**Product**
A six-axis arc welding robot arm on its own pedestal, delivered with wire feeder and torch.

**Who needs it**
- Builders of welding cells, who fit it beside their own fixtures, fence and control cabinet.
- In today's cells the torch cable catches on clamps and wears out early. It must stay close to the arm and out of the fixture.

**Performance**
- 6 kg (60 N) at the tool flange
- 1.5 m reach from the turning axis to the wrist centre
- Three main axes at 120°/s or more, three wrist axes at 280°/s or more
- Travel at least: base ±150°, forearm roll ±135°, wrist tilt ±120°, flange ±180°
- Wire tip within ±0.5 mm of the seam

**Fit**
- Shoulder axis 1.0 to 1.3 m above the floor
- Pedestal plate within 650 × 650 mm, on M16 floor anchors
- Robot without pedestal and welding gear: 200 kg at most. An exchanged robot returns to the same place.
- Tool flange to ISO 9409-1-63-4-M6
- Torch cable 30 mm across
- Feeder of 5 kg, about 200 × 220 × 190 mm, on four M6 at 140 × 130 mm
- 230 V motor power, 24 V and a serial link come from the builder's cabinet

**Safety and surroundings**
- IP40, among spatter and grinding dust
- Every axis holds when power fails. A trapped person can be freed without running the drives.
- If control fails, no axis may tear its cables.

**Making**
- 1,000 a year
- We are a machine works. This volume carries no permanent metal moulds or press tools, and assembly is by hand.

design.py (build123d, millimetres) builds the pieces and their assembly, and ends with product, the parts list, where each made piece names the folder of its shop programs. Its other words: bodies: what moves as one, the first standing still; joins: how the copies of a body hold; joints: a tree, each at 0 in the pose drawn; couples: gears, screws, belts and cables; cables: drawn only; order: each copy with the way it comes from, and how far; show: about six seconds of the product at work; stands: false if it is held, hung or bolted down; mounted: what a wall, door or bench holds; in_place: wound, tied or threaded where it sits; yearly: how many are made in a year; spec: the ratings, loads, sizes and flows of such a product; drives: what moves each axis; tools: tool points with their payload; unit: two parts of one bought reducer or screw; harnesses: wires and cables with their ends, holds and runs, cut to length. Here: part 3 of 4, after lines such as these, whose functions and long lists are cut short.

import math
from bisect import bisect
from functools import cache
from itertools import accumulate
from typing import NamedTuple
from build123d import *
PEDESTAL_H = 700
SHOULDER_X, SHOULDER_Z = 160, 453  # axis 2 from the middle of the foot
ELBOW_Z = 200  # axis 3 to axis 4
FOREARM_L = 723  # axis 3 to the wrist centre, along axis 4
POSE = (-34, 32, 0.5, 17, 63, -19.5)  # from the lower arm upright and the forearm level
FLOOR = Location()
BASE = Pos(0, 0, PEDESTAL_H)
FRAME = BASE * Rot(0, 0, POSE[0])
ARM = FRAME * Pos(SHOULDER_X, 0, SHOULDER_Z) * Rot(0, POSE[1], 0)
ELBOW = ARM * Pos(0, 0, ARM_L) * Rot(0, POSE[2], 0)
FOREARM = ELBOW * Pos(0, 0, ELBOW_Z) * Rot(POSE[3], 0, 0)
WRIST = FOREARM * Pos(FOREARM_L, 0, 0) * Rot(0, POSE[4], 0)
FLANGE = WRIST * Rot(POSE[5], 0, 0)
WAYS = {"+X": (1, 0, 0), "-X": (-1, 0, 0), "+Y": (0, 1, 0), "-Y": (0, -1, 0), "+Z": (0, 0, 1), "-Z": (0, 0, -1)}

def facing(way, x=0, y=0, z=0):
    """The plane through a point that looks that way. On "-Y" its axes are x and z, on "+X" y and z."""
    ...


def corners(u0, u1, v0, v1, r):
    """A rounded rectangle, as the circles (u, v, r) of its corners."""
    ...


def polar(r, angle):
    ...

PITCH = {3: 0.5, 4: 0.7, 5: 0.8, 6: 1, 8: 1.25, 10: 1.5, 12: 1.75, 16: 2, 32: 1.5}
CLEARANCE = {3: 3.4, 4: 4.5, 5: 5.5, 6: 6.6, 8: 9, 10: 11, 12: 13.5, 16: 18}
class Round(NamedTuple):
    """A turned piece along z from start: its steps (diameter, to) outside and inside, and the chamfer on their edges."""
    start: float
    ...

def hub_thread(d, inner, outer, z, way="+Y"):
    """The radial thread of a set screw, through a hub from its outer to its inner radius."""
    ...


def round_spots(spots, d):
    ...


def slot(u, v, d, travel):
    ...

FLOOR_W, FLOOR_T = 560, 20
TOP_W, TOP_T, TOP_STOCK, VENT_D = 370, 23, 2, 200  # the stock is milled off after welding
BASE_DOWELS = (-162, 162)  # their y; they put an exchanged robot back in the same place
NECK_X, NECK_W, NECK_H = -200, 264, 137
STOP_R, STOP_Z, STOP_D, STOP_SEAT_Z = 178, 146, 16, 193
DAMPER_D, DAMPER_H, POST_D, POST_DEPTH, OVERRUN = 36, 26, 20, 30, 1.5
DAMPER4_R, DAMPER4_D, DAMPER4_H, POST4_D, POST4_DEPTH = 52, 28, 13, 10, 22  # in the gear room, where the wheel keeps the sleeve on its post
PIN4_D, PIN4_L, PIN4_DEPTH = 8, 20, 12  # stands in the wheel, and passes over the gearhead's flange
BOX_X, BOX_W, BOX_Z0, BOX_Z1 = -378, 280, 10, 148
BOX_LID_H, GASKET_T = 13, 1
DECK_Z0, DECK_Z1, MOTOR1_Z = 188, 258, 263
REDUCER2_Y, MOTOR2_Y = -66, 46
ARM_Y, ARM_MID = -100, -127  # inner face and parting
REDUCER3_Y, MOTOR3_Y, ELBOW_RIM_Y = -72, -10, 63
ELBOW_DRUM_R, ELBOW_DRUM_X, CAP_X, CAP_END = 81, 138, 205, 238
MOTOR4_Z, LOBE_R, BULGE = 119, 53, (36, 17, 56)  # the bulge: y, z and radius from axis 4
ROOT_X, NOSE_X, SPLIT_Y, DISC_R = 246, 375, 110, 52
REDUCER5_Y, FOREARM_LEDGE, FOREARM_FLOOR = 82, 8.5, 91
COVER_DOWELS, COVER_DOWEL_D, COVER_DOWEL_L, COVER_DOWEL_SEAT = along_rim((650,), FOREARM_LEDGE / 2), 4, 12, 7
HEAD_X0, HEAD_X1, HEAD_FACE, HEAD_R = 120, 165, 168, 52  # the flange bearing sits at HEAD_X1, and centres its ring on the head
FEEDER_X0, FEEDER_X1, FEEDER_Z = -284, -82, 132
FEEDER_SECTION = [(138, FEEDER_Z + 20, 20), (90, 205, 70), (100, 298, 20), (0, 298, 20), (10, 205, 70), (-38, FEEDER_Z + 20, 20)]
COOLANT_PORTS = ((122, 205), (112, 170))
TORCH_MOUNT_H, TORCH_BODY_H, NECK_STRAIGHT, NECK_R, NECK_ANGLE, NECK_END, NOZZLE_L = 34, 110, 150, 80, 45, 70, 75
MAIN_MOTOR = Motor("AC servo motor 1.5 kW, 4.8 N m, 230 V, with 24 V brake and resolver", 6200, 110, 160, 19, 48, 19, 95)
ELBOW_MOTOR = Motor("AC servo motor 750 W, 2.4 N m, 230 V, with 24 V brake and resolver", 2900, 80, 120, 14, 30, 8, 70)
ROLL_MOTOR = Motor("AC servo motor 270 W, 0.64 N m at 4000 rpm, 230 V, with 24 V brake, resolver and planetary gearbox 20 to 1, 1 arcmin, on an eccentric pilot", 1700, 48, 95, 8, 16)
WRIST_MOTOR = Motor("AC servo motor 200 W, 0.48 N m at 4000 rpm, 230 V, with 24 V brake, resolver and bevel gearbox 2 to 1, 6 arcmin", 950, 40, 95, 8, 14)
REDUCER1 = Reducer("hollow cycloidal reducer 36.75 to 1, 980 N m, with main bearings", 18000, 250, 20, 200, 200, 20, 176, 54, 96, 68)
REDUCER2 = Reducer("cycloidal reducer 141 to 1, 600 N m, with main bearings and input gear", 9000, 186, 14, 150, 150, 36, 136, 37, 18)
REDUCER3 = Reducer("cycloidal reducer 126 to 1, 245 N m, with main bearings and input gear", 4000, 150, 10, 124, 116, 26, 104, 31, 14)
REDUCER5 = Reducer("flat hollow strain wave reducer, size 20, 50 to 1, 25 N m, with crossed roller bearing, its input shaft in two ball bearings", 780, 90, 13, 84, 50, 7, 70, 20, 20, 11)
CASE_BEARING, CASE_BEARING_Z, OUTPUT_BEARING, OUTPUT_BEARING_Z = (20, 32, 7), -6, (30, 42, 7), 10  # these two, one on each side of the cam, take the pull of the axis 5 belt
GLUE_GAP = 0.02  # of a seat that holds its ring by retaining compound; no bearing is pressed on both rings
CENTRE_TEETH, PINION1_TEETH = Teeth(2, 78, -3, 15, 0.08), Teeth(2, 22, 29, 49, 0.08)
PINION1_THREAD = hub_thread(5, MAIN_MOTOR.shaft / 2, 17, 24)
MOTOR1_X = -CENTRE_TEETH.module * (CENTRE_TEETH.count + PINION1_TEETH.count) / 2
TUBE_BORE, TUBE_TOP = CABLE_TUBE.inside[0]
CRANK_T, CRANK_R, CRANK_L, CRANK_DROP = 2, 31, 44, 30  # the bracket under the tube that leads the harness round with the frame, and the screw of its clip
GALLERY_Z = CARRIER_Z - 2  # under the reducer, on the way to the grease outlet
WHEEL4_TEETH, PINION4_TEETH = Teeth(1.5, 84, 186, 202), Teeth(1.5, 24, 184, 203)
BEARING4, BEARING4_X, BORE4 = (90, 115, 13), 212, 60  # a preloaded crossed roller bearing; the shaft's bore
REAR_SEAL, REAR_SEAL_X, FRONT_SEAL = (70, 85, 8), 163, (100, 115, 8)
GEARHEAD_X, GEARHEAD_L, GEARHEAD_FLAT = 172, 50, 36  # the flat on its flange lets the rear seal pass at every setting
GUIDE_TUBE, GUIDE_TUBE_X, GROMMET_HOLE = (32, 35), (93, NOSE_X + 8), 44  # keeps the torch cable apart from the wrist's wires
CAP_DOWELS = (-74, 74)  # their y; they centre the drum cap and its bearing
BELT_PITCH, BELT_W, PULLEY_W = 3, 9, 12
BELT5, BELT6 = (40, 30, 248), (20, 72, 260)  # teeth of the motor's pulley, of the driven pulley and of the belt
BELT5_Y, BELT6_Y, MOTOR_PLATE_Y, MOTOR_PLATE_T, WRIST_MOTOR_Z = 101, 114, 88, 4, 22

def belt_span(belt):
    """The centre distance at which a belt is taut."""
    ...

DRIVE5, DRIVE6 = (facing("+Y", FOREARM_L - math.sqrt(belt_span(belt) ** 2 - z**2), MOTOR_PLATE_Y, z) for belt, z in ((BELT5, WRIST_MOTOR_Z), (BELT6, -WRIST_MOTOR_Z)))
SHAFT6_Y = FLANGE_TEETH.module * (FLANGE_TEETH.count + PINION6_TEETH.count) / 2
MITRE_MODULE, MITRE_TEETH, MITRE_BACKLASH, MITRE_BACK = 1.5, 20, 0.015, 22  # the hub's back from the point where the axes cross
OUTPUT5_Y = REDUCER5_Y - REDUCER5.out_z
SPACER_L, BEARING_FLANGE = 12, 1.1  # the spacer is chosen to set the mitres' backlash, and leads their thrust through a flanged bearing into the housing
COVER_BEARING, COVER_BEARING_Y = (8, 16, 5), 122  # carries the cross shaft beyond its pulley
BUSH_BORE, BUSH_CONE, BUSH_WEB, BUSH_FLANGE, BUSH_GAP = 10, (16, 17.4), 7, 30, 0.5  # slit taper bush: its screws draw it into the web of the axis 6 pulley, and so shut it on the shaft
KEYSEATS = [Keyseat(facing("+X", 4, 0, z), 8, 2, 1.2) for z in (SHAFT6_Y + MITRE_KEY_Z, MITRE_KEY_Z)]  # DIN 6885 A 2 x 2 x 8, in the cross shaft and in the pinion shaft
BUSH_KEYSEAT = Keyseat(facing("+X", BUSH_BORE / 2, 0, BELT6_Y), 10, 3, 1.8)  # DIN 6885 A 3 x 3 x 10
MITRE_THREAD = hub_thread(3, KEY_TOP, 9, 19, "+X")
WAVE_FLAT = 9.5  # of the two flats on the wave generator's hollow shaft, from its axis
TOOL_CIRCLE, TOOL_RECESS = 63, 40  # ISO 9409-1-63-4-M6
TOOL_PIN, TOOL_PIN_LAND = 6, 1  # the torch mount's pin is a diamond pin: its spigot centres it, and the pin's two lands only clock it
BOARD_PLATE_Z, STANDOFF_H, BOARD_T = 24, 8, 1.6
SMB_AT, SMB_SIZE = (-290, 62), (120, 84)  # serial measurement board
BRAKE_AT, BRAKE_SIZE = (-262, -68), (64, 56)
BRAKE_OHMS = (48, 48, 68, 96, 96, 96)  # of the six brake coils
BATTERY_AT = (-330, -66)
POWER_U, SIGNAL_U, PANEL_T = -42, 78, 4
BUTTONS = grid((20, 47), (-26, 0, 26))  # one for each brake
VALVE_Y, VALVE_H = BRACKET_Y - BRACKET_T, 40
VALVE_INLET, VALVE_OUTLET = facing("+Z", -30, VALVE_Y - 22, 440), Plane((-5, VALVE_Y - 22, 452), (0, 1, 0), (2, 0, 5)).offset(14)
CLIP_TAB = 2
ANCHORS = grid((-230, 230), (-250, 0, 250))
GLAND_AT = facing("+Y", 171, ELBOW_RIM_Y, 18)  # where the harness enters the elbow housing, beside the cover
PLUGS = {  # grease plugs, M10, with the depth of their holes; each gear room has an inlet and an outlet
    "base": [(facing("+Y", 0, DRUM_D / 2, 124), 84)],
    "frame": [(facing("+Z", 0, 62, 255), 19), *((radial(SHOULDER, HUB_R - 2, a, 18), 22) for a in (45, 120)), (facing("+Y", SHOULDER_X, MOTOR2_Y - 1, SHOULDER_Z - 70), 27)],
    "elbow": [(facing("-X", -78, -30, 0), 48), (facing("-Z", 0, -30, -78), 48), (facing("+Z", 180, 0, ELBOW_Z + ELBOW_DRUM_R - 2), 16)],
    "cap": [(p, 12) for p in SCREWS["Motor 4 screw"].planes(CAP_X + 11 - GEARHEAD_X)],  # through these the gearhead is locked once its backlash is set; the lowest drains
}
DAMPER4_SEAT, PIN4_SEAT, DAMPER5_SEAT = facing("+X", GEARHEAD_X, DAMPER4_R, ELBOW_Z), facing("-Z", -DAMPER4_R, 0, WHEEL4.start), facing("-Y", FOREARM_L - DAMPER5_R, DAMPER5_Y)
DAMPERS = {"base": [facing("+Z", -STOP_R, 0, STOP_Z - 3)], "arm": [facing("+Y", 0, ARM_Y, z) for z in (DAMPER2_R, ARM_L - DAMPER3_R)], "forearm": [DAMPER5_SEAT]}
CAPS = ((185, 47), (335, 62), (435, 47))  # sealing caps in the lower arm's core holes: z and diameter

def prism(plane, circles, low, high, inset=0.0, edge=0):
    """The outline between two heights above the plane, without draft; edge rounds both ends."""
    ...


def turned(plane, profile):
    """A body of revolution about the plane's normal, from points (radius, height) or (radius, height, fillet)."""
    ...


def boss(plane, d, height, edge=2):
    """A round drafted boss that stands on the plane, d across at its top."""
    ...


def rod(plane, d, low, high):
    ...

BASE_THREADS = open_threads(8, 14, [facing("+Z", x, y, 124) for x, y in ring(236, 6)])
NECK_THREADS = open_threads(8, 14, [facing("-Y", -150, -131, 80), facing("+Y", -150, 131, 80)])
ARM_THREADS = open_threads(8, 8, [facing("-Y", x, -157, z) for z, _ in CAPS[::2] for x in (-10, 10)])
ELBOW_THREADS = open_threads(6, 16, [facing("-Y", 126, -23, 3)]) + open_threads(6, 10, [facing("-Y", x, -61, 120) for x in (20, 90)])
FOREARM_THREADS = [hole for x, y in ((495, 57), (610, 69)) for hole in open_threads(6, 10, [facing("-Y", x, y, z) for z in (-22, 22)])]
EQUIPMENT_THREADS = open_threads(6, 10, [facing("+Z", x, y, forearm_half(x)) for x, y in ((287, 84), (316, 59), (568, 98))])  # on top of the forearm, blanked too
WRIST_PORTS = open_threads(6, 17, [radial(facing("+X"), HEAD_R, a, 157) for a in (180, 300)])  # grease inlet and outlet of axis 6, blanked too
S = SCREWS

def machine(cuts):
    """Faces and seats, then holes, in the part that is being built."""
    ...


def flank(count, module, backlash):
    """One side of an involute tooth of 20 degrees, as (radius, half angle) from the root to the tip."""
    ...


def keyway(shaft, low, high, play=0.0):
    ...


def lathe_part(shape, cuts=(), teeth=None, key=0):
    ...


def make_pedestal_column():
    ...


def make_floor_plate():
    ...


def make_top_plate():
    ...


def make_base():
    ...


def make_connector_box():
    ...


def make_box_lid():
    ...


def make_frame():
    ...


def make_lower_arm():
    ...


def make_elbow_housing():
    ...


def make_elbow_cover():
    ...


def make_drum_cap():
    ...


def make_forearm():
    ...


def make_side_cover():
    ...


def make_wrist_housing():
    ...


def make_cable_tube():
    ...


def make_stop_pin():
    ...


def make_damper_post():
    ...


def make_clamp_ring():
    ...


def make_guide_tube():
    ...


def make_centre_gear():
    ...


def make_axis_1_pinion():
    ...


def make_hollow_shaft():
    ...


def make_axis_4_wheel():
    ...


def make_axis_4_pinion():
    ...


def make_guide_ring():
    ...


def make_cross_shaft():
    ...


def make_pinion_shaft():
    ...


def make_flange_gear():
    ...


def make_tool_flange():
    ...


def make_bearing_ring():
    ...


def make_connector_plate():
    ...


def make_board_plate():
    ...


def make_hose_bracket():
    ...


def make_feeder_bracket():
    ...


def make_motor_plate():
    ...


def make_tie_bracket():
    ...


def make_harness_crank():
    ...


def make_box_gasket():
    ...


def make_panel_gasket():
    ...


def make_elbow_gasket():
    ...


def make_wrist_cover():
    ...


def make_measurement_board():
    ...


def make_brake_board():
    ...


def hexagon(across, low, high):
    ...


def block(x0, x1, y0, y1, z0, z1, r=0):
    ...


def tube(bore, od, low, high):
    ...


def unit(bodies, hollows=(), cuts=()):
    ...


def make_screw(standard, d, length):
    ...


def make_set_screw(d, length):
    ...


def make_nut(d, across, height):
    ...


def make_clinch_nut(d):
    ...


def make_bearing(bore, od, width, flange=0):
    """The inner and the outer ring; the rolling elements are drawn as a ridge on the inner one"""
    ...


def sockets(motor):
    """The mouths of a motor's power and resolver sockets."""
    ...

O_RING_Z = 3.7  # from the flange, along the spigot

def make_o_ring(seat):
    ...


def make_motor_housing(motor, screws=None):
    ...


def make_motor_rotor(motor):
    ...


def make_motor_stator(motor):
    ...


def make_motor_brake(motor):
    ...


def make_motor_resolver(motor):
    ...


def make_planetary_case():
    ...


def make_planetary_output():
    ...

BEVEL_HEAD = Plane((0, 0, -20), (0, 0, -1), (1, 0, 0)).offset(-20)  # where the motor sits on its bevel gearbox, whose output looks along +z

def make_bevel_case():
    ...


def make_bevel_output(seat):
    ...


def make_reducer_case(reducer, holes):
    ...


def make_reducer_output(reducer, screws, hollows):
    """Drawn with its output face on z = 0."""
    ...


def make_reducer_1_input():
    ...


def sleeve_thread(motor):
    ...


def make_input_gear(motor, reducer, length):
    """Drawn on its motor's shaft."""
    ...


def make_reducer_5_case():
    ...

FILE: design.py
def make_reducer_5_output():
    """Its boss holds the cross shaft's inner bearing, inside the bell end of the wave generator."""
    (_, od, width), z = OUTPUT_BEARING, OUTPUT_BEARING_Z
    room = turned(Plane.XY, [(0, 0), (24.5, 0), (24.5, z), (od / 2, z), (od / 2, z + width), (od / 2 - 2, z + width), (od / 2 - 2, z + width + 0.5), (12, z + width + 0.5), (12, 12.5), (0, 12.5)])
    return make_reducer_output(REDUCER5, S["Wrist screw"], [room, rod(Plane.XY, 16.5, 0, 20), rod(Plane.XY, 19 + GLUE_GAP, 14, 20)])


def make_wave_generator():
    (bell, _, width), z, end = OUTPUT_BEARING, OUTPUT_BEARING_Z, REDUCER5_Y - BELT5_Y - PULLEY_W / 2
    bodies = [rod(Plane.XY, REDUCER5.in_d, end, z), rod(Plane.XY, REDUCER5.in_d + 3, CASE_BEARING_Z + CASE_BEARING[2], z), rod(Plane.XY, 48, 1.5, z - 0.5), rod(Plane.XY, bell + 3, 2, z), rod(Plane.XY, bell, z, z + width)]
    flats = [Rot(0, 0, turn) * block(WAVE_FLAT, 11, -5, 5, end + PULLEY_W, end + PULLEY_W + 5.5) for turn in (0, 90)]
    return unit(bodies, [*flats, rod(Plane.XY, REDUCER5.bore, end, z + width), rod(Plane.XY, 25, 12, z + width)])


def pitch_radius(teeth):
    return teeth * BELT_PITCH / math.tau


PULLEY_THREADS = {"Motor 5 pulley": [hub_thread(3, 4, pitch_radius(BELT5[0]), 0)], "Motor 6 pulley": [hub_thread(3, 4, pitch_radius(BELT6[0]), 0)],
                  "Axis 5 pulley": [hub_thread(3, WAVE_FLAT, 14, PULLEY_W / 2 + 2.7, way) for way in ("+X", "+Y")]}
BUSH_SCREWS = S["Bush screw"].on(facing("+Z", z=BUSH_WEB - PULLEY_W / 2))


def make_pulley(teeth, bore, cuts, hub=()):
    """HTD 3M, flanged; bore and hub are bodies."""
    r, w = pitch_radius(teeth) - 0.38, PULLEY_W / 2
    step = 360 / teeth
    rim = [polar(r - sink, (k + part) * step) for k in range(teeth) for part, sink in ((-0.16, 0), (0.16, 0), (0.3, 1.28), (0.7, 1.28))]
    return unit([Solid.extrude(Pos(0, 0, -w) * Face(Wire.make_polygon(rim)), (0, 0, PULLEY_W)), rod(Plane.XY, 2 * r + 4, -w, 1 - w), rod(Plane.XY, 2 * r + 4, w - 1, w), *hub], bore, cuts)


def bush_cone():
    return Solid.make_cone(BUSH_CONE[0] / 2, BUSH_CONE[1] / 2, BUSH_WEB, BUSH_SCREWS.face.offset(-BUSH_WEB))


def make_axis_6_pulley():
    return make_pulley(BELT6[1], [bush_cone(), rod(BUSH_SCREWS.face, BUSH_FLANGE + 1, 0, PULLEY_W)], BUSH_SCREWS.tapped(BUSH_WEB))


def make_taper_bush():
    web, w = BUSH_SCREWS.face, PULLEY_W / 2
    bodies = [bush_cone(), rod(web, BUSH_CONE[1], 0, BUSH_GAP), rod(web, BUSH_FLANGE, BUSH_GAP, BUSH_SCREWS.grip)]
    return unit(bodies, [rod(Plane.XY, BUSH_BORE, -w, w), keyway(BUSH_BORE, -w, w), block(-BUSH_FLANGE, 0, -0.5, 0.5, -w, w)], BUSH_SCREWS.clear())


def make_key(keyseat):
    return unit([prism(Plane.XY, slot(0, 0, keyseat.width, keyseat.length - keyseat.width), 0, keyseat.width)])


def make_belt(belt):
    """From the motor's pulley at the origin along +x. Its teeth are left off"""
    loop = [(0, 0, pitch_radius(belt[0])), (belt_span(belt), 0, pitch_radius(belt[1]))]
    return unit([prism(Plane.XY, loop, -BELT_W / 2, BELT_W / 2, -0.8)], [prism(Plane.XY, loop, -BELT_W, BELT_W, 0.38)])


def make_mitre_gear(turn):
    """With the pitch cone's tip at the origin; turn sets its teeth against its keyway."""
    m = MITRE_MODULE
    cone = m * MITRE_TEETH / math.sqrt(2)
    side = [(r - cone, a * math.sqrt(2)) for r, a in flank(2 * cone / m, m, MITRE_BACKLASH)]
    side = [(-2 * m, side[0][1]), *side[1:]]
    back = [(*polar((cone + h) / math.sqrt(2), a), (cone - h) / math.sqrt(2)) for h, a in side + [(h, -a) for h, a in side[::-1]]]
    flat = [Vector(x, y, m * MITRE_TEETH - x) for x, y, _ in back]
    tooth = Solid.make_loft([Wire.make_polygon([p * f for p in flat]) for f in (0.7, 1)], ruled=True)
    hub = turned(Plane.XY, [(0, 7.9 * m), (6.45 * m, 7.7 * m), (9.1 * m, 10.9 * m), (9, 11.3 * m), (9, MITRE_BACK - 0.5), (5.5, MITRE_BACK - 0.5), (5.5, MITRE_BACK), (0, MITRE_BACK)])
    return unit([hub, *(Rot(0, 0, turn + k * 360 / MITRE_TEETH) * tooth for k in range(MITRE_TEETH))], [rod(Plane.XY, 8.02, 0, 30), keyway(8, 0, 30)], [MITRE_THREAD])


def clip_eye(d):
    return d / 2 + 10.5, 0, d / 2 + CLIP_TAB


def make_clip(d, screw):
    """A rubber-lined P-clip: its screw at the origin, its eye along y."""
    eye = facing("+Y", *clip_eye(d))
    return unit([rod(eye, d + 2 * CLIP_TAB - 0.1, -7.5, 7.5), block(-7, eye.origin.X, -7.5, 7.5, 0, CLIP_TAB)], [rod(eye, d + 0.1, -8, 8), rod(Plane.XY, CLEARANCE[screw], 0, CLIP_TAB)])


def make_conduit_gland():
    return unit([rod(Plane.XY, 32, -10, 0), hexagon(38, 0, 8), rod(Plane.XY, 37, 8, 24)], [rod(Plane.XY, 27, -10, 24)])


COUPLING_L = 24


def make_air_coupling():
    """Ends the torch's conduit, and joins the two hoses in it to those from the valve. Its passages are left off"""
    return lathe_part(Round(-COUPLING_L, [(WRIST_CLIP + 0.1, 0)], edge=1.5))


def make_damper(post=POST_D, d=DAMPER_D, height=DAMPER_H):
    """As moulded: the post stretches its bore."""
    return unit([turned(Plane.XY, [(post / 2 - 0.2, 0), (d / 2, 0), (d / 2, height, 2), (post / 2 - 0.2, height)])])


def make_sealing_cap(d):
    return unit([rod(Plane.XY, d, -7, 0)], [rod(Plane.XY, d - 4, -7, -2)])


SOCKET_FLANGE, SOCKET_INSERT = corners(-46.5, 46.5, -21.5, 21.5, 4), corners(-32, 32, -17, 17, 3)
SOCKET_HOLES = S["Socket screw"].on(facing("+Z", -POWER_U)).clear()


def make_power_socket():
    return unit([prism(Plane.XY, SOCKET_FLANGE, GASKET_T, 4), prism(Plane.XY, corners(-36.5, 36.5, -21.5, 21.5, 4), 4, 27), prism(Plane.XY, SOCKET_INSERT, -12, GASKET_T)], cuts=SOCKET_HOLES)


def make_socket_gasket():
    return unit([prism(Plane.XY, SOCKET_FLANGE, 0, GASKET_T)], [prism(Plane.XY, SOCKET_INSERT, 0, GASKET_T, -0.5)], SOCKET_HOLES)


def make_power_hood():
    return unit([block(-36.5, 36.5, -21.5, 21.5, 27, 72, 4), rod(facing("-X", -36, 0, 50), 30, 0, 26)])


def make_panel_part(head, high, depth):
    """A part for a 16 mm panel hole; its collar squeezes a sealing washer from 1.2 to 1."""
    return unit([rod(Plane.XY, 16, -depth, 1), rod(Plane.XY, 19, 1, 3), rod(Plane.XY, head, 3, high)])


def make_brake_button():
    """Its cap lies 8 below the rim of its guard, where only a fingertip reaches it."""
    return unit([make_panel_part(13, 6, 22), tube(18, 22, 1.5, 14)])


def make_face_seal():
    """As moulded: the shaft stretches its bore. Only its lip, 1 thick and 8 long, touches the drum cap, and folds back 0.8 into the groove behind it."""
    width = ROOT_X - CAP_END
    return turned(Plane.XY, [(49, 2), (58, 2), (65.4, -0.8), (65.8, 0.1), (58.5, 2.9), (58.5, 3.5), (66, 3.5), (66, width), (49, width)])


def make_cable_entry():
    """In the base's frame. The slit by which it goes round the harness is left off"""
    neck, (out, _, up) = facing("+X", NECK_X - 11), clip_eye(SMALL_CLIP)
    return unit([prism(neck, corners(-66, 66, 21, 103, 15), 0, 10)], [Pos(0, S["Base clip screw"].spots[0][1] + out, BOARD_PLATE_Z + 2 + up) * rod(neck, SMALL_CLIP + 1, 0, 10)])


def make_grommet(wall, play):
    """For the guide tube, which the front one grips and which turns in the rear one."""
    r, bore = GROMMET_HOLE / 2, (GUIDE_TUBE[1] + play) / 2
    return turned(Plane.XY, [(bore, -3, 1.5), (r + 4, -3, 1.5), (r + 4, 0), (r + 0.5, 0), (r + 0.5, wall), (r + 1.5, wall), (r - 0.5, wall + 3), (bore, wall + 3)])


def make_tube_grommet():
    """As moulded: it shuts the cable tube round the conduit, whose end it grips, and its cone sheds spatter. Its slit is left off"""
    r, bore = TUBE_BORE / 2, CONDUIT_CLIP / 2
    return turned(Plane.XY, [(bore, -15), (r - 1, -15), (r + 0.3, -13), (r + 0.3, 0), (r + 2.5, 0), (r + 2.5, 3), (bore + 3, 10), (bore, 10)])


def make_battery():
    return unit([block(-16, 16, -27, 27, 0, 18, 2), prism(Plane.XY, corners(-7, 7, -40, 40, 4), 0, 3)], [rod(facing("+Z", 0, v), 4.5, 0, 3) for v in (-34, 34)])


def make_valve_block():
    """In the lower arm's frame."""
    y = VALVE_Y
    bodies = [block(-44, 18, y - VALVE_H, y, 205, 428, 5), block(-65, -40, y - 5, y, 222, 408), block(16, 24, y - 34, y - 8, 270, 345, 3), rod(facing("-Z", -5, y - 22, 207), 16, 0, 14)]
    bodies += [rod(VALVE_INLET, 14, -14, 0), rod(facing("+Z", -5, y - 22, 426), 16, 0, 26), rod(VALVE_OUTLET, 20, -20, 0)]  # push-in fittings: the outlet is an angled twin
    return unit(bodies, cuts=S["Valve screw"].clear() + S["Hose clip screw"].tapped())


FEEDER_AXIS = facing("+X")
FEEDER_DOOR, FEEDER_GRIP = (prism(facing("-Y"), corners(FEEDER_X0 + 20, FEEDER_X1 - 30, *heights, 10), 10, 80) for heights in ((226, 296), (165, 212)))


def make_feeder_shell():
    """In the elbow's frame: a red case with a bumper frame at each end."""
    with BuildPart() as shell:
        add(prism(FEEDER_AXIS, FEEDER_SECTION, FEEDER_X0 + 8, FEEDER_X1 - 8, 5))
        add([prism(FEEDER_AXIS, FEEDER_SECTION, FEEDER_X0, FEEDER_X0 + 16, edge=5), prism(FEEDER_AXIS, FEEDER_SECTION, FEEDER_X1 - 24, FEEDER_X1, edge=6)])
        add(block(FEEDER_X0 + 10, FEEDER_X1 - 12, 34, 108, 300, 318, 2.5))  # raised roof
        add([block(x, x + 26, 6, 30, 305, 319, 3) for x in (FEEDER_X0 + 22, FEEDER_X1 - 58)])  # hinges of the door
        add([rod(p, 24, -8, 0) for p in S["Feeder screw"].planes()])
        add(prism(FEEDER_AXIS, FEEDER_SECTION, FEEDER_X1 - 20, FEEDER_X1, 13), mode=Mode.SUBTRACT)
        add(FEEDER_DOOR - prism(FEEDER_AXIS, FEEDER_SECTION, FEEDER_X0, FEEDER_X1, 9), mode=Mode.SUBTRACT)
        add(FEEDER_GRIP - prism(FEEDER_AXIS, FEEDER_SECTION, FEEDER_X0, FEEDER_X1, 14), mode=Mode.SUBTRACT)
        add(boss(facing("-Y", FEEDER_X0 + 75, -40, 192), 24, 16, 3))  # latch of the door
        add(block(FEEDER_X0 + 10, FEEDER_X1 - 12, -57, -45, 146, 160, 3))  # rail under it
        machine(S["Feeder screw"].tapped())
    return shell.part


def make_feeder_window():
    return unit([(FEEDER_DOOR & prism(FEEDER_AXIS, FEEDER_SECTION, FEEDER_X0, FEEDER_X1, 4)).solid()], [prism(FEEDER_AXIS, FEEDER_SECTION, FEEDER_X0, FEEDER_X1, 9)])


def make_feeder_panel():
    x = FEEDER_X1 - 16
    with BuildPart() as panel:
        add(prism(FEEDER_AXIS, FEEDER_SECTION, x - 4, x, 13))
        add(turned(facing("+X", x, 0, ELBOW_Z), [(0, 0), (24, 0), (24, 22, 3), (17, 24), (17, 52, 2), (0, 52)]))  # torch socket
        for y in (40, 90):  # angled control plugs
            add(block(x - 2, x + 58, y - 15, y + 15, 250, 288, 7))
            add(rod(facing("-Z", x + 42, y, 252), 20, 0, 22))
        add([rod(facing("+X", x, y, z), d, 0, 30) for y, z, d in ((58, 168, 34), *round_spots(COOLANT_PORTS, 16))])  # current and water
    return panel.part


def make_feeder_nut():
    """The union nut of the torch socket."""
    return turned(Plane.XY, [(17, 0), (22, 0, 1.5), (22, 16, 1.5), (17, 16)])


def make_feeder_inlet():
    return unit([hexagon(17, 0, 14), turned(Plane.XY, [(0, 14), (8, 14), (8, 62), (5, 78), (0, 78)])])

def make_torch_mount():
    profile = [(0, 0), (46, 0), (46, 8), (27, 8), (27, 18), (44, 20), (44, TORCH_MOUNT_H, 3), (27, TORCH_MOUNT_H + 4), (24, TORCH_BODY_H - 16), (15, TORCH_BODY_H, 2), (0, TORCH_BODY_H)]
    screws = S["Torch screw"].on(Plane.XY)
    with BuildPart() as pin:
        with BuildSketch(facing("-Z", TOOL_CIRCLE / 2)):
            Circle(TOOL_PIN / 2 - 0.01)
            flanks = [(TOOL_PIN_LAND / 2, -TOOL_PIN / 2), (TOOL_PIN_LAND / 2 + TOOL_PIN / 2 * math.tan(math.radians(30)), 0), (TOOL_PIN_LAND / 2, TOOL_PIN / 2)]
            Polygon(*flanks, *((-u, -v) for u, v in flanks), align=None, mode=Mode.INTERSECT)
        extrude(amount=5)
    return unit([turned(Plane.XY, profile), pin.part, rod(Plane.XY, TOOL_RECESS - 0.03, -5, 0)], cuts=screws.clear() + screws.sunk(TORCH_BODY_H))


NECK_TIP = Pos(NECK_R, 0, NECK_STRAIGHT) * Rot(0, NECK_ANGLE, 0) * Pos(-NECK_R, 0, NECK_END)


def make_torch_neck():
    with BuildPart() as neck:
        with BuildLine(Plane.XZ):
            straight = Line((0, TORCH_BODY_H), (0, NECK_STRAIGHT))
            bend = JernArc(straight @ 1, (0, 1), NECK_R, -NECK_ANGLE)
            Line(bend @ 1, bend @ 1 + (bend % 1) * NECK_END)
        with BuildSketch(Plane.XY.offset(TORCH_BODY_H)):
            Circle(10)
        sweep()
    return neck.part


def make_torch_nozzle():
    """The gas nozzle, with the contact tip inside it."""
    return turned(Plane.XY, [(0, 0), (13, 0), (13, NOZZLE_L - 25), (9, NOZZLE_L), (7.5, NOZZLE_L), (10, NOZZLE_L - 30), (4, NOZZLE_L - 30), (3, NOZZLE_L - 1), (0, NOZZLE_L - 1)])


# ---------------------------------------------------------------- Places
def on(link, plane, turn=0):
    return link * plane.location * Rot(0, 0, turn)


def seat(name, turn=0):
    """The face of a screwed joint, in the product's frame."""
    return on(S[name].link, S[name].face, turn)


def under(name, height=0):
    """The places of a joint's screws, at a height above its face."""
    return [on(S[name].link, p) for p in S[name].planes(height)]


def fitted(name):
    return [place * make_screw(S[name].standard, S[name].d, S[name].length) for place in under(name, S[name].grip)]


def on_shaft(place, hole, length):
    """A set screw in a hub's thread, with its tip on the shaft."""
    return on(place, hole.face.offset(length + 1 - hole.depth)) * make_set_screw(hole.d, length)


def keyed(place, keyseat):
    return on(place, keyseat.face.offset(-keyseat.depth), 90) * make_key(keyseat)


def blanked(link, holes, length):
    return [on(link, hole.face.offset(length - 8)) * make_set_screw(hole.d, length) for hole in holes]


AXIS4, AXIS4_FIXED, AXIS6, AXIS6_FIXED = on(FOREARM, facing("+X")), on(ELBOW, facing("+X", z=ELBOW_Z)), on(FLANGE, facing("+X")), on(WRIST, facing("+X"))
AXIS5 = on(FOREARM, facing("-Y", FOREARM_L, REDUCER5_Y, 0))
CROSS = on(WRIST, facing("+Y"))
SHAFT6 = on(WRIST, facing("+X", 0, SHAFT6_Y, 0))
GEARHEAD = on(ELBOW, facing("+X", GEARHEAD_X - GEARHEAD_L, 0, MOTOR4_Z))
PINION4_TURN = 90 + 180 / PINION4_TEETH.count - POSE[3] * WHEEL4_TEETH.count / PINION4_TEETH.count  # puts it in mesh with the wheel
PINION1_TURN = 180 / PINION1_TEETH.count
HEADS56 = [on(FOREARM, DRIVE5), on(FOREARM, DRIVE6)]
MOTOR1 = on(FRAME, facing("-Z", MOTOR1_X, 0, MOTOR1_Z))
MOTORS = {MAIN_MOTOR: [MOTOR1 * Rot(0, 0, 90), on(FRAME, facing("-Y", SHOULDER_X, MOTOR2_Y, SHOULDER_Z))], ELBOW_MOTOR: [on(ELBOW, facing("-Y", 0, MOTOR3_Y, 0), 180)], ROLL_MOTOR: [GEARHEAD * Rot(0, 0, 180)],
          WRIST_MOTOR: [on(head, BEVEL_HEAD) for head in HEADS56]}
MOTOR2, MOTOR3, MOTOR4 = MOTORS[MAIN_MOTOR][1], MOTORS[ELBOW_MOTOR][0], MOTORS[ROLL_MOTOR][0]
PULLEYS = [head * Pos(0, 0, y - MOTOR_PLATE_Y) for head, y in zip(HEADS56, (BELT5_Y, BELT6_Y))]
PULLEYS += [AXIS5 * Pos(0, 0, REDUCER5_Y - BELT5_Y), CROSS * Pos(0, 0, BELT6_Y)]
SHAFT1 = MOTOR1 * Rot(0, 0, PINION1_TURN)
belt_lean = lambda belt: math.degrees(math.asin(WRIST_MOTOR_Z / belt_span(belt)))
OUTER_PANEL = seat("Socket screw")
BOARD_Z = BOARD_PLATE_Z + STANDOFF_H
SMALL_CLIP, CONDUIT_CLIP, WRIST_CLIP, HOSE_CLIP, TORCH_CABLE_D = 16, 27, 37, 45, 30
CLIPS = [under("Base clip screw")[0] * Rot(0, 0, 90), seat("Frame clip screw", 180), seat("Arm clip screw", -90)]
HOSE_CLIPS = [*(place * Rot(0, 0, 180) for place in under("Hose clip screw")), seat("Package clip screw", 180)]
CRANK_CLIP, AIR_CLIP, WRIST_CLIPS = under("Crank clip screw", 0)[0], seat("Air clip screw", 90), [seat("Cover clip screw", 180), seat("Wrist clip screw", 90)]
AIR_COUPLING = on(WRIST_CLIPS[0], facing("-Y", *clip_eye(WRIST_CLIP)).offset(COUPLING_L / 2))
POSTS = [on(link, p) for link, planes in zip((BASE, ARM, FOREARM), DAMPERS.values()) for p in planes]
GREASE_PLUGS = [on(link, p) for link, plugs in zip((BASE, FRAME, ELBOW, ELBOW), PLUGS.values()) for p, _ in plugs]
TIES = [seat("Elbow tie screw", 180), on(FOREARM, facing("-Y", 268, MOTOR_PLATE_Y + 2, -30), 90)]
TORCH = seat("Torch screw")

if __name__ == "__main__":
    main_housing, main_stator, main_rotor = make_motor_housing(MAIN_MOTOR, S["Motor 1 screw"]), make_motor_stator(MAIN_MOTOR), make_motor_rotor(MAIN_MOTOR)
    roll_inner, roll_outer = make_bearing(*BEARING4)
    roller_inner, roller_outer = make_bearing(50, 80, 13)
    inner_698, outer_698 = make_bearing(8, 19, 6)
    inner_688, outer_688 = make_bearing(*COVER_BEARING)
    inner_6804, outer_6804 = make_bearing(*CASE_BEARING)
    inner_6806, outer_6806 = make_bearing(*OUTPUT_BEARING)
    inner_6800, outer_6800 = make_bearing(10, 19, 5)
    inner_f688, outer_f688 = make_bearing(8, 16, 5, BEARING_FLANGE)
    mitres = [CROSS * Pos(0, 0, SHAFT6_Y), SHAFT6 * Rot(0, 0, 180)]
    motor_plate, tie_bracket, damper_post = make_motor_plate(), make_tie_bracket(), make_damper_post()
    assembly = Compound(children=[
        FLOOR * make_floor_plate(),  # Floor plate-1
        Pos(0, 0, FLOOR_T) * make_pedestal_column(),  # Pedestal column-1
        Pos(0, 0, PEDESTAL_H - TOP_T) * make_top_plate(),  # Top plate-1
        *[Pos(x, y, 45) * rod(Plane.XY, 16, -45, 0) for x, y in ANCHORS],  # Anchor stud
        *[Pos(x, y, FLOOR_T) * tube(17, 30, 0, 3) for x, y in ANCHORS],  # Anchor washer
        *[Pos(x, y, FLOOR_T + 3) * make_nut(16, 24, 14.8) for x, y in ANCHORS],  # Anchor nut
        BASE * make_base(),  # Base-1
        *[BASE * Pos(0, y, -14) * lathe_part(Round(0, [(12, 24)], edge=1.2)) for y in BASE_DOWELS],  # Base dowel
        *[place * tube(17, 30, 0, 3) for place in under("Base bolt", 14)],  # Base washer
        *[place * make_nut(16, 24, 14.8) for place in under("Base bolt", -TOP_T - 14.8)],  # Base nut
        BASE * Pos(0, 0, GALLERY_Z - 8.5) * tube(60, 80, 0, 8),  # Axis 1 seal-1
        BASE * make_connector_box(),  # Connector box-1
        BASE * Pos(0, 0, BOX_Z1) * make_box_gasket(),  # Box gasket-1
        BASE * make_box_lid(),  # Box lid-1
        seat("Panel screw") * make_panel_gasket(),  # Panel gasket-1
        seat("Panel screw") * Pos(0, 0, GASKET_T) * make_connector_plate(),  # Connector plate-1
        OUTER_PANEL * Pos(POWER_U, 0) * make_socket_gasket(),  # Socket gasket-1
        OUTER_PANEL * Pos(POWER_U, 0) * make_power_socket(),  # Power socket-1
        OUTER_PANEL * Pos(POWER_U, 0) * make_power_hood(),  # Power hood-1
        OUTER_PANEL * Pos(SIGNAL_U, 0) * make_panel_part(12, 14, 12),  # Signal socket-1
        *[OUTER_PANEL * Pos(spot) * make_brake_button() for spot in BUTTONS],  # Brake button
        *[OUTER_PANEL * Pos(spot) * tube(16, 19, 0, 1.2) for spot in ((SIGNAL_U, 0), *BUTTONS)],  # Panel seal
        *[OUTER_PANEL * Pos(*spot, -PANEL_T - 3) * make_nut(16, 19, 3) for spot in ((SIGNAL_U, 0), *BUTTONS)],  # Panel nut
        BASE * Pos(0, 0, BOARD_PLATE_Z) * make_board_plate(),  # Board plate-1
        *[place * tube(3, 4.2, 0, STANDOFF_H) for place in under("Board screw", -STANDOFF_H)],  # Standoff
        BASE * Pos(*SMB_AT, BOARD_Z) * make_measurement_board(),  # Measurement board-1
        BASE * Pos(*BRAKE_AT, BOARD_Z) * make_brake_board(),  # Brake board-1
        BASE * Pos(*BATTERY_AT, BOARD_PLATE_Z + 2) * make_battery(),  # Battery-1
        *[place * make_clip(SMALL_CLIP, 6) for place in (CLIPS[0], AIR_CLIP, CRANK_CLIP)],  # Harness clip
        *[place * Rot(180, 0, 0) * make_clinch_nut(6) for place in under("Base clip screw", -2) + under("Crank clip screw", -CRANK_T)],  # Clip nut
        *[place * Rot(180, 0, 0) * make_clinch_nut(4) for place in under("Battery screw", -2)],  # Battery nut
        BASE * make_cable_entry(),  # Cable entry-1
        FRAME * make_frame(),  # Frame-1
        FRAME * make_cable_tube(),  # Cable tube-1
        FRAME * Pos(0, 0, TUBE_TOP) * make_tube_grommet(),  # Tube grommet-1
        seat("Crank screw") * make_harness_crank(),  # Harness crank-1
        FRAME * Pos(STOP_R, 0) * make_stop_pin(),  # Stop pin-1
        seat("Reducer 1 screw") * make_reducer_case(REDUCER1, S["Reducer 1 screw"].on(Plane.XY).clear()),  # Reducer 1 case-1
        seat("Reducer 1 screw") * Pos(0, 0, -O_RING_Z) * make_o_ring(REDUCER1.spigot),  # Reducer 1 O-ring-1
        seat("Carrier screw") * make_reducer_output(REDUCER1, S["Carrier screw"], [rod(Plane.XY, REDUCER1.bore, 0, 60), rod(Plane.XY, 97, -20, 12.2), rod(Plane.XY, 106, -20, -1.9)]),  # Reducer 1 carrier-1
        seat("Reducer 1 screw") * make_reducer_1_input(),  # Reducer 1 input-1
        seat("Centre gear screw") * make_centre_gear(),  # Centre gear-1
        SHAFT1 * make_axis_1_pinion(),  # Axis 1 pinion-1
        *[place * main_housing for place in MOTORS[MAIN_MOTOR]],  # Main motor housing
        *[place * main_stator for place in MOTORS[MAIN_MOTOR]],  # Main motor stator
        *[place * main_rotor for place in (SHAFT1, MOTOR2)],  # Main motor rotor
        *[place * make_motor_brake(MAIN_MOTOR) for place in MOTORS[MAIN_MOTOR]],  # Main motor brake
        *[place * make_motor_resolver(MAIN_MOTOR) for place in MOTORS[MAIN_MOTOR]],  # Main motor resolver
        *[place * Pos(0, 0, O_RING_Z) * make_o_ring(MAIN_MOTOR.pilot) for place in MOTORS[MAIN_MOTOR]],  # Main motor O-ring
        seat("Reducer 2 screw") * make_reducer_case(REDUCER2, S["Reducer 2 screw"].on(Plane.XY).clear()),  # Reducer 2 case-1
        seat("Reducer 2 screw") * Pos(0, 0, -O_RING_Z) * make_o_ring(REDUCER2.spigot),  # Reducer 2 O-ring-1
        seat("Shoulder screw") * make_reducer_output(REDUCER2, S["Shoulder screw"], [rod(Plane.XY, 19, -40, 14)]),  # Reducer 2 carrier-1
        MOTOR2 * make_input_gear(MAIN_MOTOR, REDUCER2, 125),  # Reducer 2 input gear-1
        ARM * make_lower_arm(),  # Lower arm-1
        *(blanked(ARM, ARM_THREADS, 6) + blanked(BASE, BASE_THREADS + NECK_THREADS, 6)),  # Large blanking screw
        *[on(ARM, facing("+Y", 0, ARM_Y, z)) * make_sealing_cap(d) for z, d in CAPS[::2]],  # Small sealing cap
        on(ARM, facing("+Y", 0, ARM_Y, CAPS[1][0])) * make_sealing_cap(CAPS[1][1]),  # Large sealing cap-1
        *[place * damper_post for place in POSTS],  # Damper post
        *[place * make_damper() for place in POSTS],  # Damper
        *[place * make_clip(CONDUIT_CLIP, 6) for place in CLIPS[1:]],  # Conduit clip
        on(ARM, facing("+Y", 0, VALVE_Y, 0)) * make_hose_bracket(),  # Hose bracket-1
        ARM * make_valve_block(),  # Valve block-1
        *[place * make_clip(HOSE_CLIP, 6) for place in HOSE_CLIPS],  # Hose clip
        *[place * make_clip(WRIST_CLIP, 5) for place in WRIST_CLIPS],  # Wrist clip
        AIR_COUPLING * make_air_coupling(),  # Air coupling-1
        ELBOW * make_elbow_housing(),  # Elbow housing-1
        seat("Elbow cover screw") * make_elbow_gasket(),  # Elbow gasket-1
        ELBOW * make_elbow_cover(),  # Elbow cover-1
        ELBOW * make_drum_cap(),  # Drum cap-1
        *[on(ELBOW, facing("+X", CAP_X - 6, y, ELBOW_Z)) * lathe_part(Round(0, [(5, 12)])) for y in CAP_DOWELS],  # Cap dowel
        AXIS4_FIXED * make_clamp_ring(),  # Clamp ring-1
        AXIS4_FIXED * Pos(0, 0, 96) * make_grommet(9, 0.6),  # Rear grommet-1
        on(ELBOW, GLAND_AT) * make_conduit_gland(),  # Conduit gland-1
        *[place * tie_bracket for place in TIES],  # Tie bracket
        *[place * make_screw("plug", 10, 8) for place in GREASE_PLUGS],  # Grease plug
        seat("Reducer 3 screw") * make_reducer_case(REDUCER3, S["Reducer 3 screw"].on(Plane.XY).clear()),  # Reducer 3 case-1
        seat("Reducer 3 screw") * Pos(0, 0, -O_RING_Z) * make_o_ring(REDUCER3.spigot),  # Reducer 3 O-ring-1
        seat("Elbow screw") * make_reducer_output(REDUCER3, S["Elbow screw"], [rod(Plane.XY, 15, -40, 12)]),  # Reducer 3 carrier-1
        MOTOR3 * make_input_gear(ELBOW_MOTOR, REDUCER3, 73),  # Reducer 3 input gear-1
        *[on_shaft(place, hole, 5) for place, hole in ((SHAFT1, PINION1_THREAD), (MOTOR2, sleeve_thread(MAIN_MOTOR)), (MOTOR3, sleeve_thread(ELBOW_MOTOR)))],  # Hub screw
        MOTOR3 * make_motor_housing(ELBOW_MOTOR, S["Motor 3 screw"]),  # Elbow motor housing-1
        MOTOR3 * make_motor_stator(ELBOW_MOTOR),  # Elbow motor stator-1
        MOTOR3 * make_motor_rotor(ELBOW_MOTOR),  # Elbow motor rotor-1
        MOTOR3 * make_motor_brake(ELBOW_MOTOR),  # Elbow motor brake-1
        MOTOR3 * make_motor_resolver(ELBOW_MOTOR),  # Elbow motor resolver-1
        MOTOR3 * Pos(0, 0, O_RING_Z) * make_o_ring(ELBOW_MOTOR.pilot),  # Elbow motor O-ring-1
        MOTOR4 * make_motor_housing(ROLL_MOTOR),  # Roll motor housing-1
        MOTOR4 * make_motor_stator(ROLL_MOTOR),  # Roll motor stator-1
        MOTOR4 * make_motor_rotor(ROLL_MOTOR),  # Roll motor rotor-1
        MOTOR4 * make_motor_brake(ROLL_MOTOR),  # Roll motor brake-1
        MOTOR4 * make_motor_resolver(ROLL_MOTOR),  # Roll motor resolver-1
        GEARHEAD * make_planetary_case(),  # Roll motor gear case-1
        seat("Motor 4 screw") * Pos(0, 0, -O_RING_Z) * make_o_ring(60),  # Roll motor O-ring-1
        GEARHEAD * Rot(0, 0, PINION4_TURN) * make_planetary_output(),  # Roll motor output-1
        on(ELBOW, facing("+X", z=MOTOR4_Z), PINION4_TURN) * make_axis_4_pinion(),  # Axis 4 pinion-1
        AXIS4 * make_hollow_shaft(),  # Hollow shaft-1
        AXIS4 * make_axis_4_wheel(),  # Axis 4 wheel-1
        on(AXIS4, PIN4_SEAT.offset(-PIN4_DEPTH)) * lathe_part(Round(0, [(PIN4_D, PIN4_L)], edge=0.8)),  # Roll stop pin-1
        on(ELBOW, DAMPER4_SEAT.offset(-POST4_DEPTH)) * lathe_part(Round(0, [(POST4_D, POST4_DEPTH + DAMPER4_H)], edge=1)),  # Roll damper post-1
        on(ELBOW, DAMPER4_SEAT) * make_damper(POST4_D, DAMPER4_D, DAMPER4_H),  # Roll damper-1
        AXIS4 * Pos(0, 0, BEARING4_X) * roll_inner,  # Roll bearing inner ring-1
        AXIS4_FIXED * Pos(0, 0, BEARING4_X) * roll_outer,  # Roll bearing outer ring-1
        AXIS4_FIXED * Pos(0, 0, REAR_SEAL_X) * tube(*REAR_SEAL[:2], 0, REAR_SEAL[2]),  # Rear seal-1
        AXIS4_FIXED * Pos(0, 0, CAP_END) * tube(*FRONT_SEAL[:2], -FRONT_SEAL[2], 0),  # Front seal-1
        AXIS4 * Pos(0, 0, CAP_END) * make_face_seal(),  # Face seal-1
        FOREARM * make_forearm(),  # Forearm-1
        FOREARM * make_side_cover(),  # Side cover-1
        *[on(FOREARM, facing("+Y", x, SPLIT_Y - COVER_DOWEL_SEAT, z)) * lathe_part(Round(0, [(COVER_DOWEL_D, COVER_DOWEL_L)])) for x, z in COVER_DOWELS],  # Cover dowel
        AXIS4 * make_guide_ring(),  # Guide ring-1
        AXIS4 * make_guide_tube(),  # Guide tube-1
        on(FOREARM, facing("-X", NOSE_X + 5)) * make_grommet(13, -0.6),  # Front grommet-1
        *(blanked(ELBOW, ELBOW_THREADS, 5) + blanked(FOREARM, FOREARM_THREADS + EQUIPMENT_THREADS, 5) + blanked(WRIST, WRIST_PORTS, 5)),  # Small blanking screw
        *[place * motor_plate for place in HEADS56],  # Motor plate
        *[place * make_motor_housing(WRIST_MOTOR) for place in MOTORS[WRIST_MOTOR]],  # Wrist motor housing
        *[place * make_motor_stator(WRIST_MOTOR) for place in MOTORS[WRIST_MOTOR]],  # Wrist motor stator
        *[place * make_motor_rotor(WRIST_MOTOR) for place in MOTORS[WRIST_MOTOR]],  # Wrist motor rotor
        *[place * make_motor_brake(WRIST_MOTOR) for place in MOTORS[WRIST_MOTOR]],  # Wrist motor brake
        *[place * make_motor_resolver(WRIST_MOTOR) for place in MOTORS[WRIST_MOTOR]],  # Wrist motor resolver
        *[place * make_bevel_case() for place in HEADS56],  # Wrist motor gear case
        HEADS56[0] * make_bevel_output(BELT5_Y - PULLEY_W / 2 - MOTOR_PLATE_Y),  # Motor 5 output-1
        HEADS56[1] * make_bevel_output(BELT6_Y - PULLEY_W / 2 - MOTOR_PLATE_Y),  # Motor 6 output-1
        PULLEYS[0] * make_pulley(BELT5[0], [rod(Plane.XY, 8.02, -9, 9), keyway(8, -9, 9)], PULLEY_THREADS["Motor 5 pulley"]),  # Motor 5 pulley-1
        PULLEYS[1] * make_pulley(BELT6[0], [rod(Plane.XY, 8.02, -9, 9), keyway(8, -9, 9)], PULLEY_THREADS["Motor 6 pulley"]),  # Motor 6 pulley-1
        PULLEYS[2] * make_pulley(BELT5[1], [rod(Plane.XY, REDUCER5.in_d + 0.02, -9, 12)], PULLEY_THREADS["Axis 5 pulley"], [rod(Plane.XY, 28, PULLEY_W / 2, PULLEY_W / 2 + 5.5)]),  # Axis 5 pulley-1
        PULLEYS[3] * make_axis_6_pulley(),  # Axis 6 pulley-1
        PULLEYS[3] * make_taper_bush(),  # Taper bush-1
        keyed(CROSS, BUSH_KEYSEAT),  # Bush key-1
        *[on_shaft(place, hole, 3) for place, holes in zip(PULLEYS, PULLEY_THREADS.values()) for hole in holes],  # Pulley screw
        PULLEYS[0] * Rot(0, 0, belt_lean(BELT5)) * make_belt(BELT5),  # Axis 5 belt-1
        PULLEYS[1] * Rot(0, 0, -belt_lean(BELT6)) * make_belt(BELT6),  # Axis 6 belt-1
        AXIS5 * make_reducer_5_case(),  # Reducer 5 case-1
        seat("Wrist screw") * make_reducer_5_output(),  # Reducer 5 output-1
        AXIS5 * make_wave_generator(),  # Reducer 5 wave generator-1
        AXIS5 * Pos(0, 0, CASE_BEARING_Z) * inner_6804,  # Input bearing 6804 inner ring-1
        AXIS5 * Pos(0, 0, CASE_BEARING_Z) * outer_6804,  # Input bearing 6804 outer ring-1
        AXIS5 * Pos(0, 0, OUTPUT_BEARING_Z) * inner_6806,  # Input bearing 6806 inner ring-1
        AXIS5 * Pos(0, 0, OUTPUT_BEARING_Z) * outer_6806,  # Input bearing 6806 outer ring-1
        CROSS * make_cross_shaft(),  # Cross shaft-1
        CROSS * Pos(0, 0, OUTPUT5_Y) * inner_698,  # Bearing 698 inner ring-1
        CROSS * Pos(0, 0, OUTPUT5_Y) * outer_698,  # Bearing 698 outer ring-1
        SHAFT6 * Pos(0, 0, MITRE_BACK + SPACER_L) * inner_f688,  # Bearing F688 inner ring-1
        SHAFT6 * Pos(0, 0, MITRE_BACK + SPACER_L) * outer_f688,  # Bearing F688 outer ring-1
        SHAFT6 * Pos(0, 0, MITRE_BACK) * tube(8.1, 10, 0, SPACER_L),  # Spacer-1
        CROSS * Pos(0, 0, COVER_BEARING_Y) * inner_688,  # Bearing 688 inner ring-1
        CROSS * Pos(0, 0, COVER_BEARING_Y) * outer_688,  # Bearing 688 outer ring-1
        SHAFT6 * Pos(0, 0, 142) * inner_6800,  # Bearing 6800 inner ring-1
        SHAFT6 * Pos(0, 0, 142) * outer_6800,  # Bearing 6800 outer ring-1
        mitres[0] * make_mitre_gear(0),  # Driving mitre gear-1
        mitres[1] * make_mitre_gear(180 / MITRE_TEETH),  # Driven mitre gear-1
        *[on_shaft(place, MITRE_THREAD, 3) for place in mitres],  # Set screw
        *[keyed(place, keyseat) for place, keyseat in zip((CROSS, mitres[1]), KEYSEATS)],  # Key
        WRIST * make_wrist_housing(),  # Wrist housing-1
        seat("Wrist cover screw") * make_wrist_cover(),  # Wrist cover-1
        mitres[1] * make_pinion_shaft(),  # Pinion shaft-1
        AXIS6 * make_flange_gear(),  # Flange gear-1
        AXIS6 * make_tool_flange(),  # Tool flange-1
        AXIS6_FIXED * make_bearing_ring(),  # Bearing ring-1
        AXIS6 * Pos(0, 0, HEAD_X1) * roller_inner,  # Flange bearing inner ring-1
        AXIS6_FIXED * Pos(0, 0, HEAD_X1) * roller_outer,  # Flange bearing outer ring-1
        AXIS6_FIXED * Pos(0, 0, 180) * tube(56, 72, 0, 8),  # Axis 6 seal-1
        AXIS6_FIXED * Pos(0, 0, HEAD_X1 - 21) * tube(38, 48, 0, 4),  # Sleeve seal-1
        on(ELBOW, facing("-Z", z=FEEDER_Z)) * make_feeder_bracket(),  # Feeder bracket-1
        ELBOW * make_feeder_shell(),  # Feeder-1
        ELBOW * make_feeder_window(),  # Feeder window-1
        ELBOW * make_feeder_panel(),  # Feeder panel-1
        on(ELBOW, facing("+X", FEEDER_X1 + 8, 0, ELBOW_Z)) * make_feeder_nut(),  # Feeder nut-1
        on(ELBOW, facing("-X", FEEDER_X0, 0, ELBOW_Z + 40)) * make_feeder_inlet(),  # Feeder inlet-1
        TORCH * make_torch_mount(),  # Torch mount-1
        TORCH * Rot(0, 0, -90) * make_torch_neck(),  # Torch neck-1
        TORCH * Rot(0, 0, -90) * NECK_TIP * make_torch_nozzle(),  # Torch nozzle-1
        *fitted("Base bolt"),  # Base bolt
        *fitted("Carrier screw"),  # Carrier screw
        *fitted("Box screw"),  # Box screw
        *fitted("Lid screw"),  # Lid screw
        *fitted("Panel screw"),  # Panel screw
        *fitted("Socket screw"),  # Socket screw
        *fitted("Board plate screw"),  # Board plate screw
        *fitted("Board screw"),  # Board screw
        *fitted("Battery screw"),  # Battery screw
        *fitted("Base clip screw"),  # Base clip screw
        *fitted("Earth screw"),  # Earth screw
        *fitted("Reducer 1 screw"),  # Reducer 1 screw
        *fitted("Centre gear screw"),  # Centre gear screw
        *fitted("Motor 1 screw"),  # Motor 1 screw
        *fitted("Reducer 2 screw"),  # Reducer 2 screw
        *fitted("Motor 2 screw"),  # Motor 2 screw
        *fitted("Frame clip screw"),  # Frame clip screw
        *fitted("Crank screw"),  # Crank screw
        *fitted("Crank clip screw"),  # Crank clip screw
        *fitted("Shoulder screw"),  # Shoulder screw
        *fitted("Elbow screw"),  # Elbow screw
        *fitted("Arm clip screw"),  # Arm clip screw
        *fitted("Hose bracket screw"),  # Hose bracket screw
        *fitted("Hose tab screw"),  # Hose tab screw
        *fitted("Valve screw"),  # Valve screw
        *fitted("Hose clip screw"),  # Hose clip screw
        *fitted("Reducer 3 screw"),  # Reducer 3 screw
        *fitted("Motor 3 screw"),  # Motor 3 screw
        *fitted("Motor 4 screw"),  # Motor 4 screw
        *fitted("Drum cap screw"),  # Drum cap screw
        *fitted("Elbow cover screw"),  # Elbow cover screw
        *fitted("Feeder bracket screw"),  # Feeder bracket screw
        *fitted("Feeder screw"),  # Feeder screw
        *fitted("Elbow tie screw"),  # Elbow tie screw
        *fitted("Package clip screw"),  # Package clip screw
        *fitted("Air clip screw"),  # Air clip screw
        *fitted("Clamp ring screw"),  # Clamp ring screw
        *fitted("Wheel screw"),  # Wheel screw
        *fitted("Forearm screw"),  # Forearm screw
        *fitted("Guide ring screw"),  # Guide ring screw
        *fitted("Reducer 5 screw"),  # Reducer 5 screw
        *fitted("Motor plate screw"),  # Motor plate screw
        *fitted("Motor 5 screw"),  # Motor 5 screw
        *fitted("Motor 6 screw"),  # Motor 6 screw
        *fitted("Forearm tie screw"),  # Forearm tie screw
        *fitted("Side cover screw"),  # Side cover screw
        *fitted("Cover clip screw"),  # Cover clip screw
        *fitted("Wrist clip screw"),  # Wrist clip screw
        *fitted("Wrist screw"),  # Wrist screw
        *fitted("Bush screw"),  # Bush screw
        *fitted("Wrist cover screw"),  # Wrist cover screw
        *fitted("Bearing ring screw"),  # Bearing ring screw
        *fitted("Flange gear screw"),  # Flange gear screw
        *fitted("Torch screw"),  # Torch screw
    ])


# ---------------------------------------------------------------- Product
def point(place, x=0, y=0, z=0):
    return [round(v, 4) for v in (place * Pos(x, y, z)).position]


def toward(place, x=0, y=0, z=0):
    return [round(v, 7) for v in ((place * Pos(x, y, z)).position - place.position).normalized()]


def copies(name, count=None):
    return [f"{name}-{k + 1}" for k in range(count or len(S[name].spots))]


def named(*names):
    """Copies by name: all screws of a joint, or else the first copy where no number is given."""
    return [copy for name in names for copy in (copies(name) if name in S else [name if name.rpartition("-")[2].isdigit() or name[0] == "@" else f"{name}-1"])]


def threads(holes):
    return [{"male": False, "d": h.d, "pitch": PITCH[h.d], "from": point(h.face.location), "to": point(h.face.location, z=-h.thread)} for h in holes if h.thread]


def male(d, pitch, length):
    return [{"male": True, "d": d, "pitch": pitch, "from": [0, 0, 0], "to": [0, 0, -length]}]


def made(material, finish, *names):
    return {name: {"folder": name.lower().replace(" ", "_"), "material": material, "finish": finish} for name in names}


def bought(name, material, finish, grams, **more):
    return {"bought": name, "material": material, "finish": finish, "grams": round(grams, 1), **more}


MOTOR_PARTS = {"housing": ("aluminium", 0.24), "stator": ("copper", 0.38), "rotor": ("steel", 0.2), "brake": ("blackened steel", 0.14), "resolver": ("brass", 0.04)}
WHITE, GREY, BLACK = "#f2f2f0 paint", "#45484c paint", "black paint"


def motor_pieces(prefix, motor, paint, share=1.0):
    return {f"{prefix} motor {part}": bought(motor.name, "aluminium" if part == "housing" else "steel", paint if part == "housing" else look, motor.grams * share * mass) for part, (look, mass) in MOTOR_PARTS.items()}


def motor_copies(prefix, k=1, rotor=True):
    return [f"{prefix} motor {part}-{k}" for part in MOTOR_PARTS if rotor or part != "rotor"]


def reducer_part(reducer, share, finish="steel", holes=()):
    return bought(reducer.name, "alloy steel", finish, reducer.grams * share, threads=threads(holes))


def bearing_pieces(prefix, name, grams):
    return {f"{prefix} {side} ring": bought(name, "bearing steel", "ground steel", grams / 2) for side in ("inner", "outer")}


def rings(prefix, k=1):
    return [f"{prefix} {side} ring-{k}" for side in ("inner", "outer")]


def hinge(name, on_body, moves, place, limits=None):
    return {"name": name, "type": "hinge", "on": on_body, "moves": moves, "at": point(place), "axis": toward(place, z=1), **({"range": limits} if limits else {})}


def put(place, way, travel, *names):
    return {"put": named(*names), "from": toward(place, *WAYS[way]), "travel": travel}


def moves(*angles):
    return {f"axis {k + 1}": angle for k, angle in enumerate(angles)}


def first(*names):
    return {"put": named(*names)}


def drive_in(name, only=slice(None)):
    return put(seat(name), "+Z", S[name].length + 2, *copies(name)[only])


def group(name, *steps):
    return {"group": name, "steps": list(steps)}


def stretched(name):
    return {"put": named(name), "in_place": "opened"}


def blank_off(link, holes, size, start=1):
    return [put(on(link, hole.face), "+Z", 10, f"{size} blanking screw-{k}") for k, hole in enumerate(holes, start)]


def plug_up(*numbers):
    return [put(GREASE_PLUGS[k - 1], "+Z", 20, f"Grease plug-{k}") for k in numbers]


def onto_pinion_shaft(travel, *names):
    """In through the opening of the wrist cover, then along the shaft."""
    return {"put": named(*names), "path": [[travel * v for v in toward(WRIST, x=-1)], [40 * v for v in toward(WRIST, y=-1)]]}


def wrist_drive(k):
    axis = k + 4
    return [group(f"drive {axis}", first(*motor_copies("Wrist", k), f"Wrist motor gear case-{k}", f"Motor {axis} output"), put(FOREARM, "+Y", 40, f"Motor plate-{k}"), drive_in(f"Motor {axis} screw"), put(FOREARM, "+Y", 20, f"Motor {axis} pulley"),
                  put(PULLEYS[k - 1], "+Y", 20, f"Pulley screw-{k}")),
            put(FOREARM, "+Y", 90, f"@drive {axis}")]


FEEDER_NAME, TORCH_NAME, CONNECTOR_NAME = "robot welding feeder unit, four rolls, gear motor 42 V 100 W", "MIG/MAG robot torch with swivel mount and 45 degree neck", "heavy-duty connector set, size 10B, 42 contacts, 10 A, 250 V"
LINKS = ("base", "frame", "lower arm", "elbow", "forearm", "wrist", "flange")

AXES = (FRAME * Pos(0, 0, DECK_Z0), on(ARM, facing("+Y", 0, REDUCER2_Y)), on(ELBOW, facing("+Y", 0, REDUCER3_Y)), AXIS4 * Pos(0, 0, CAP_X), CROSS * Pos(0, 0, REDUCER5_Y), AXIS6 * Pos(0, 0, HEAD_X1))
ROTORS = ("Main motor {}-1", "Main motor {}-2", "Elbow motor {}-1", "Roll motor {}-1", "Wrist motor {}-1", "Wrist motor {}-2")
RATINGS = ((490, 1400, 144), (530, 1500, 140), (240, 610, 153), (38, 110, 320), (24, 56, 320), (10, 20, 460))  # rated and peak N m, degrees a second; the mitre pair limits axis 6

PHASES = {"U": "black", "V": "brown", "W": "grey", "PE": "green-yellow"}
MOTOR_WIRES = (("1.5 mm2", 7.5),) * 2 + (("0.75 mm2", 4.1),) + (("0.5 mm2", 2),) * 3  # size and amps
MOTOR_PLUGS = (("M17 7", "M12 8"),) * 2 + (("Mini-Fit 2x3", "Nano-Fit 2x4"),) + (("Micro-Fit 2x3", "JST GH 7"),) * 2 + (("Micro-Fit 2x4", "JST GH 8"),)  # those of motors 5 and 6 cannot be crossed
RESOLVER_CORES = (("EXC+", "red"), ("EXC-", "black"), ("SIN{}+", "yellow"), ("SIN{}-", "blue"), ("COS{}+", "green"), ("COS{}-", "white"), ("PE", "screen"))
POWER_PINS = [*(f"{phase}{k}" for k in range(1, 7) for phase in PHASES), "PE", "BRAKE", "0V", "BUTTON"]
INNER_PANEL = OUTER_PANEL * Pos(0, 0, -12)


def end(place, at, way, **words):
    return {"at": point(place, *at), "out": toward(place, *WAYS[way]), **words}


def hold(place, at, way, **words):
    return {"at": point(place, *at), "along": toward(place, *WAYS[way]), **words}


def via(place, *spots):
    return [point(place, *spot) for spot in spots]


def motor_ends(*axes):
    motors = [(motor, place) for motor, places in MOTORS.items() for place in places]
    return {f"{kind}{k + 1}": end(mouth, (0, 0, 0), "+Z", on=ROTORS[k].format("housing"), by=plug, row=toward(mouth, x=1), **({"keyed": f"by the coding of its insert, {'AB'[k]}"} if k < 2 else {}))
            for k, (motor, place) in enumerate(motors) if k + 1 in axes for kind, plug, mouth in zip("mr", MOTOR_PLUGS[k], (on(place, p) for p in sockets(motor)))}


def elbow_plugs(way, other):
    """The two plug pairs under the elbow cover, at which the wrist's harness parts from the main one."""
    return {name: end(ELBOW, at, way, by=plug, row=toward(ELBOW, z=1), body="elbow", mates=f"{other}.{name}") for name, plug, at in (("m56", "Micro-Fit 2x6", (124, 31, 16)), ("r56", "Micro-Fit 2x7", (124, 14, 16)))}


def motor_wires(k, in_wrist=False):
    """The four cores of a motor and the two of its brake; for motors 5 and 6, those on one side of the elbow's plugs."""
    (size, amps), brake = MOTOR_WIRES[k - 1], round(24 / BRAKE_OHMS[k - 1], 2)
    cores = [*((phase if phase == "PE" else f"{phase}{k}", f"power.{phase}{k}", f"{size} PTFE flex 600 V {colour}", 0 if phase == "PE" else amps) for phase, colour in PHASES.items()),
             (f"BRAKE{k}", f"brakes.{k}", "0.34 mm2 PTFE flex 600 V red", brake), ("0V", f"brakes.{k + 6}", "0.34 mm2 PTFE flex 600 V blue", brake)]
    return [[net, *[source, *[f"m56.{6 * (k - 5) + pin}"] * (k > 4), f"m{k}.{pin}"][in_wrist:in_wrist + 2], *wire] for pin, (net, source, *wire) in enumerate(cores, 1)]
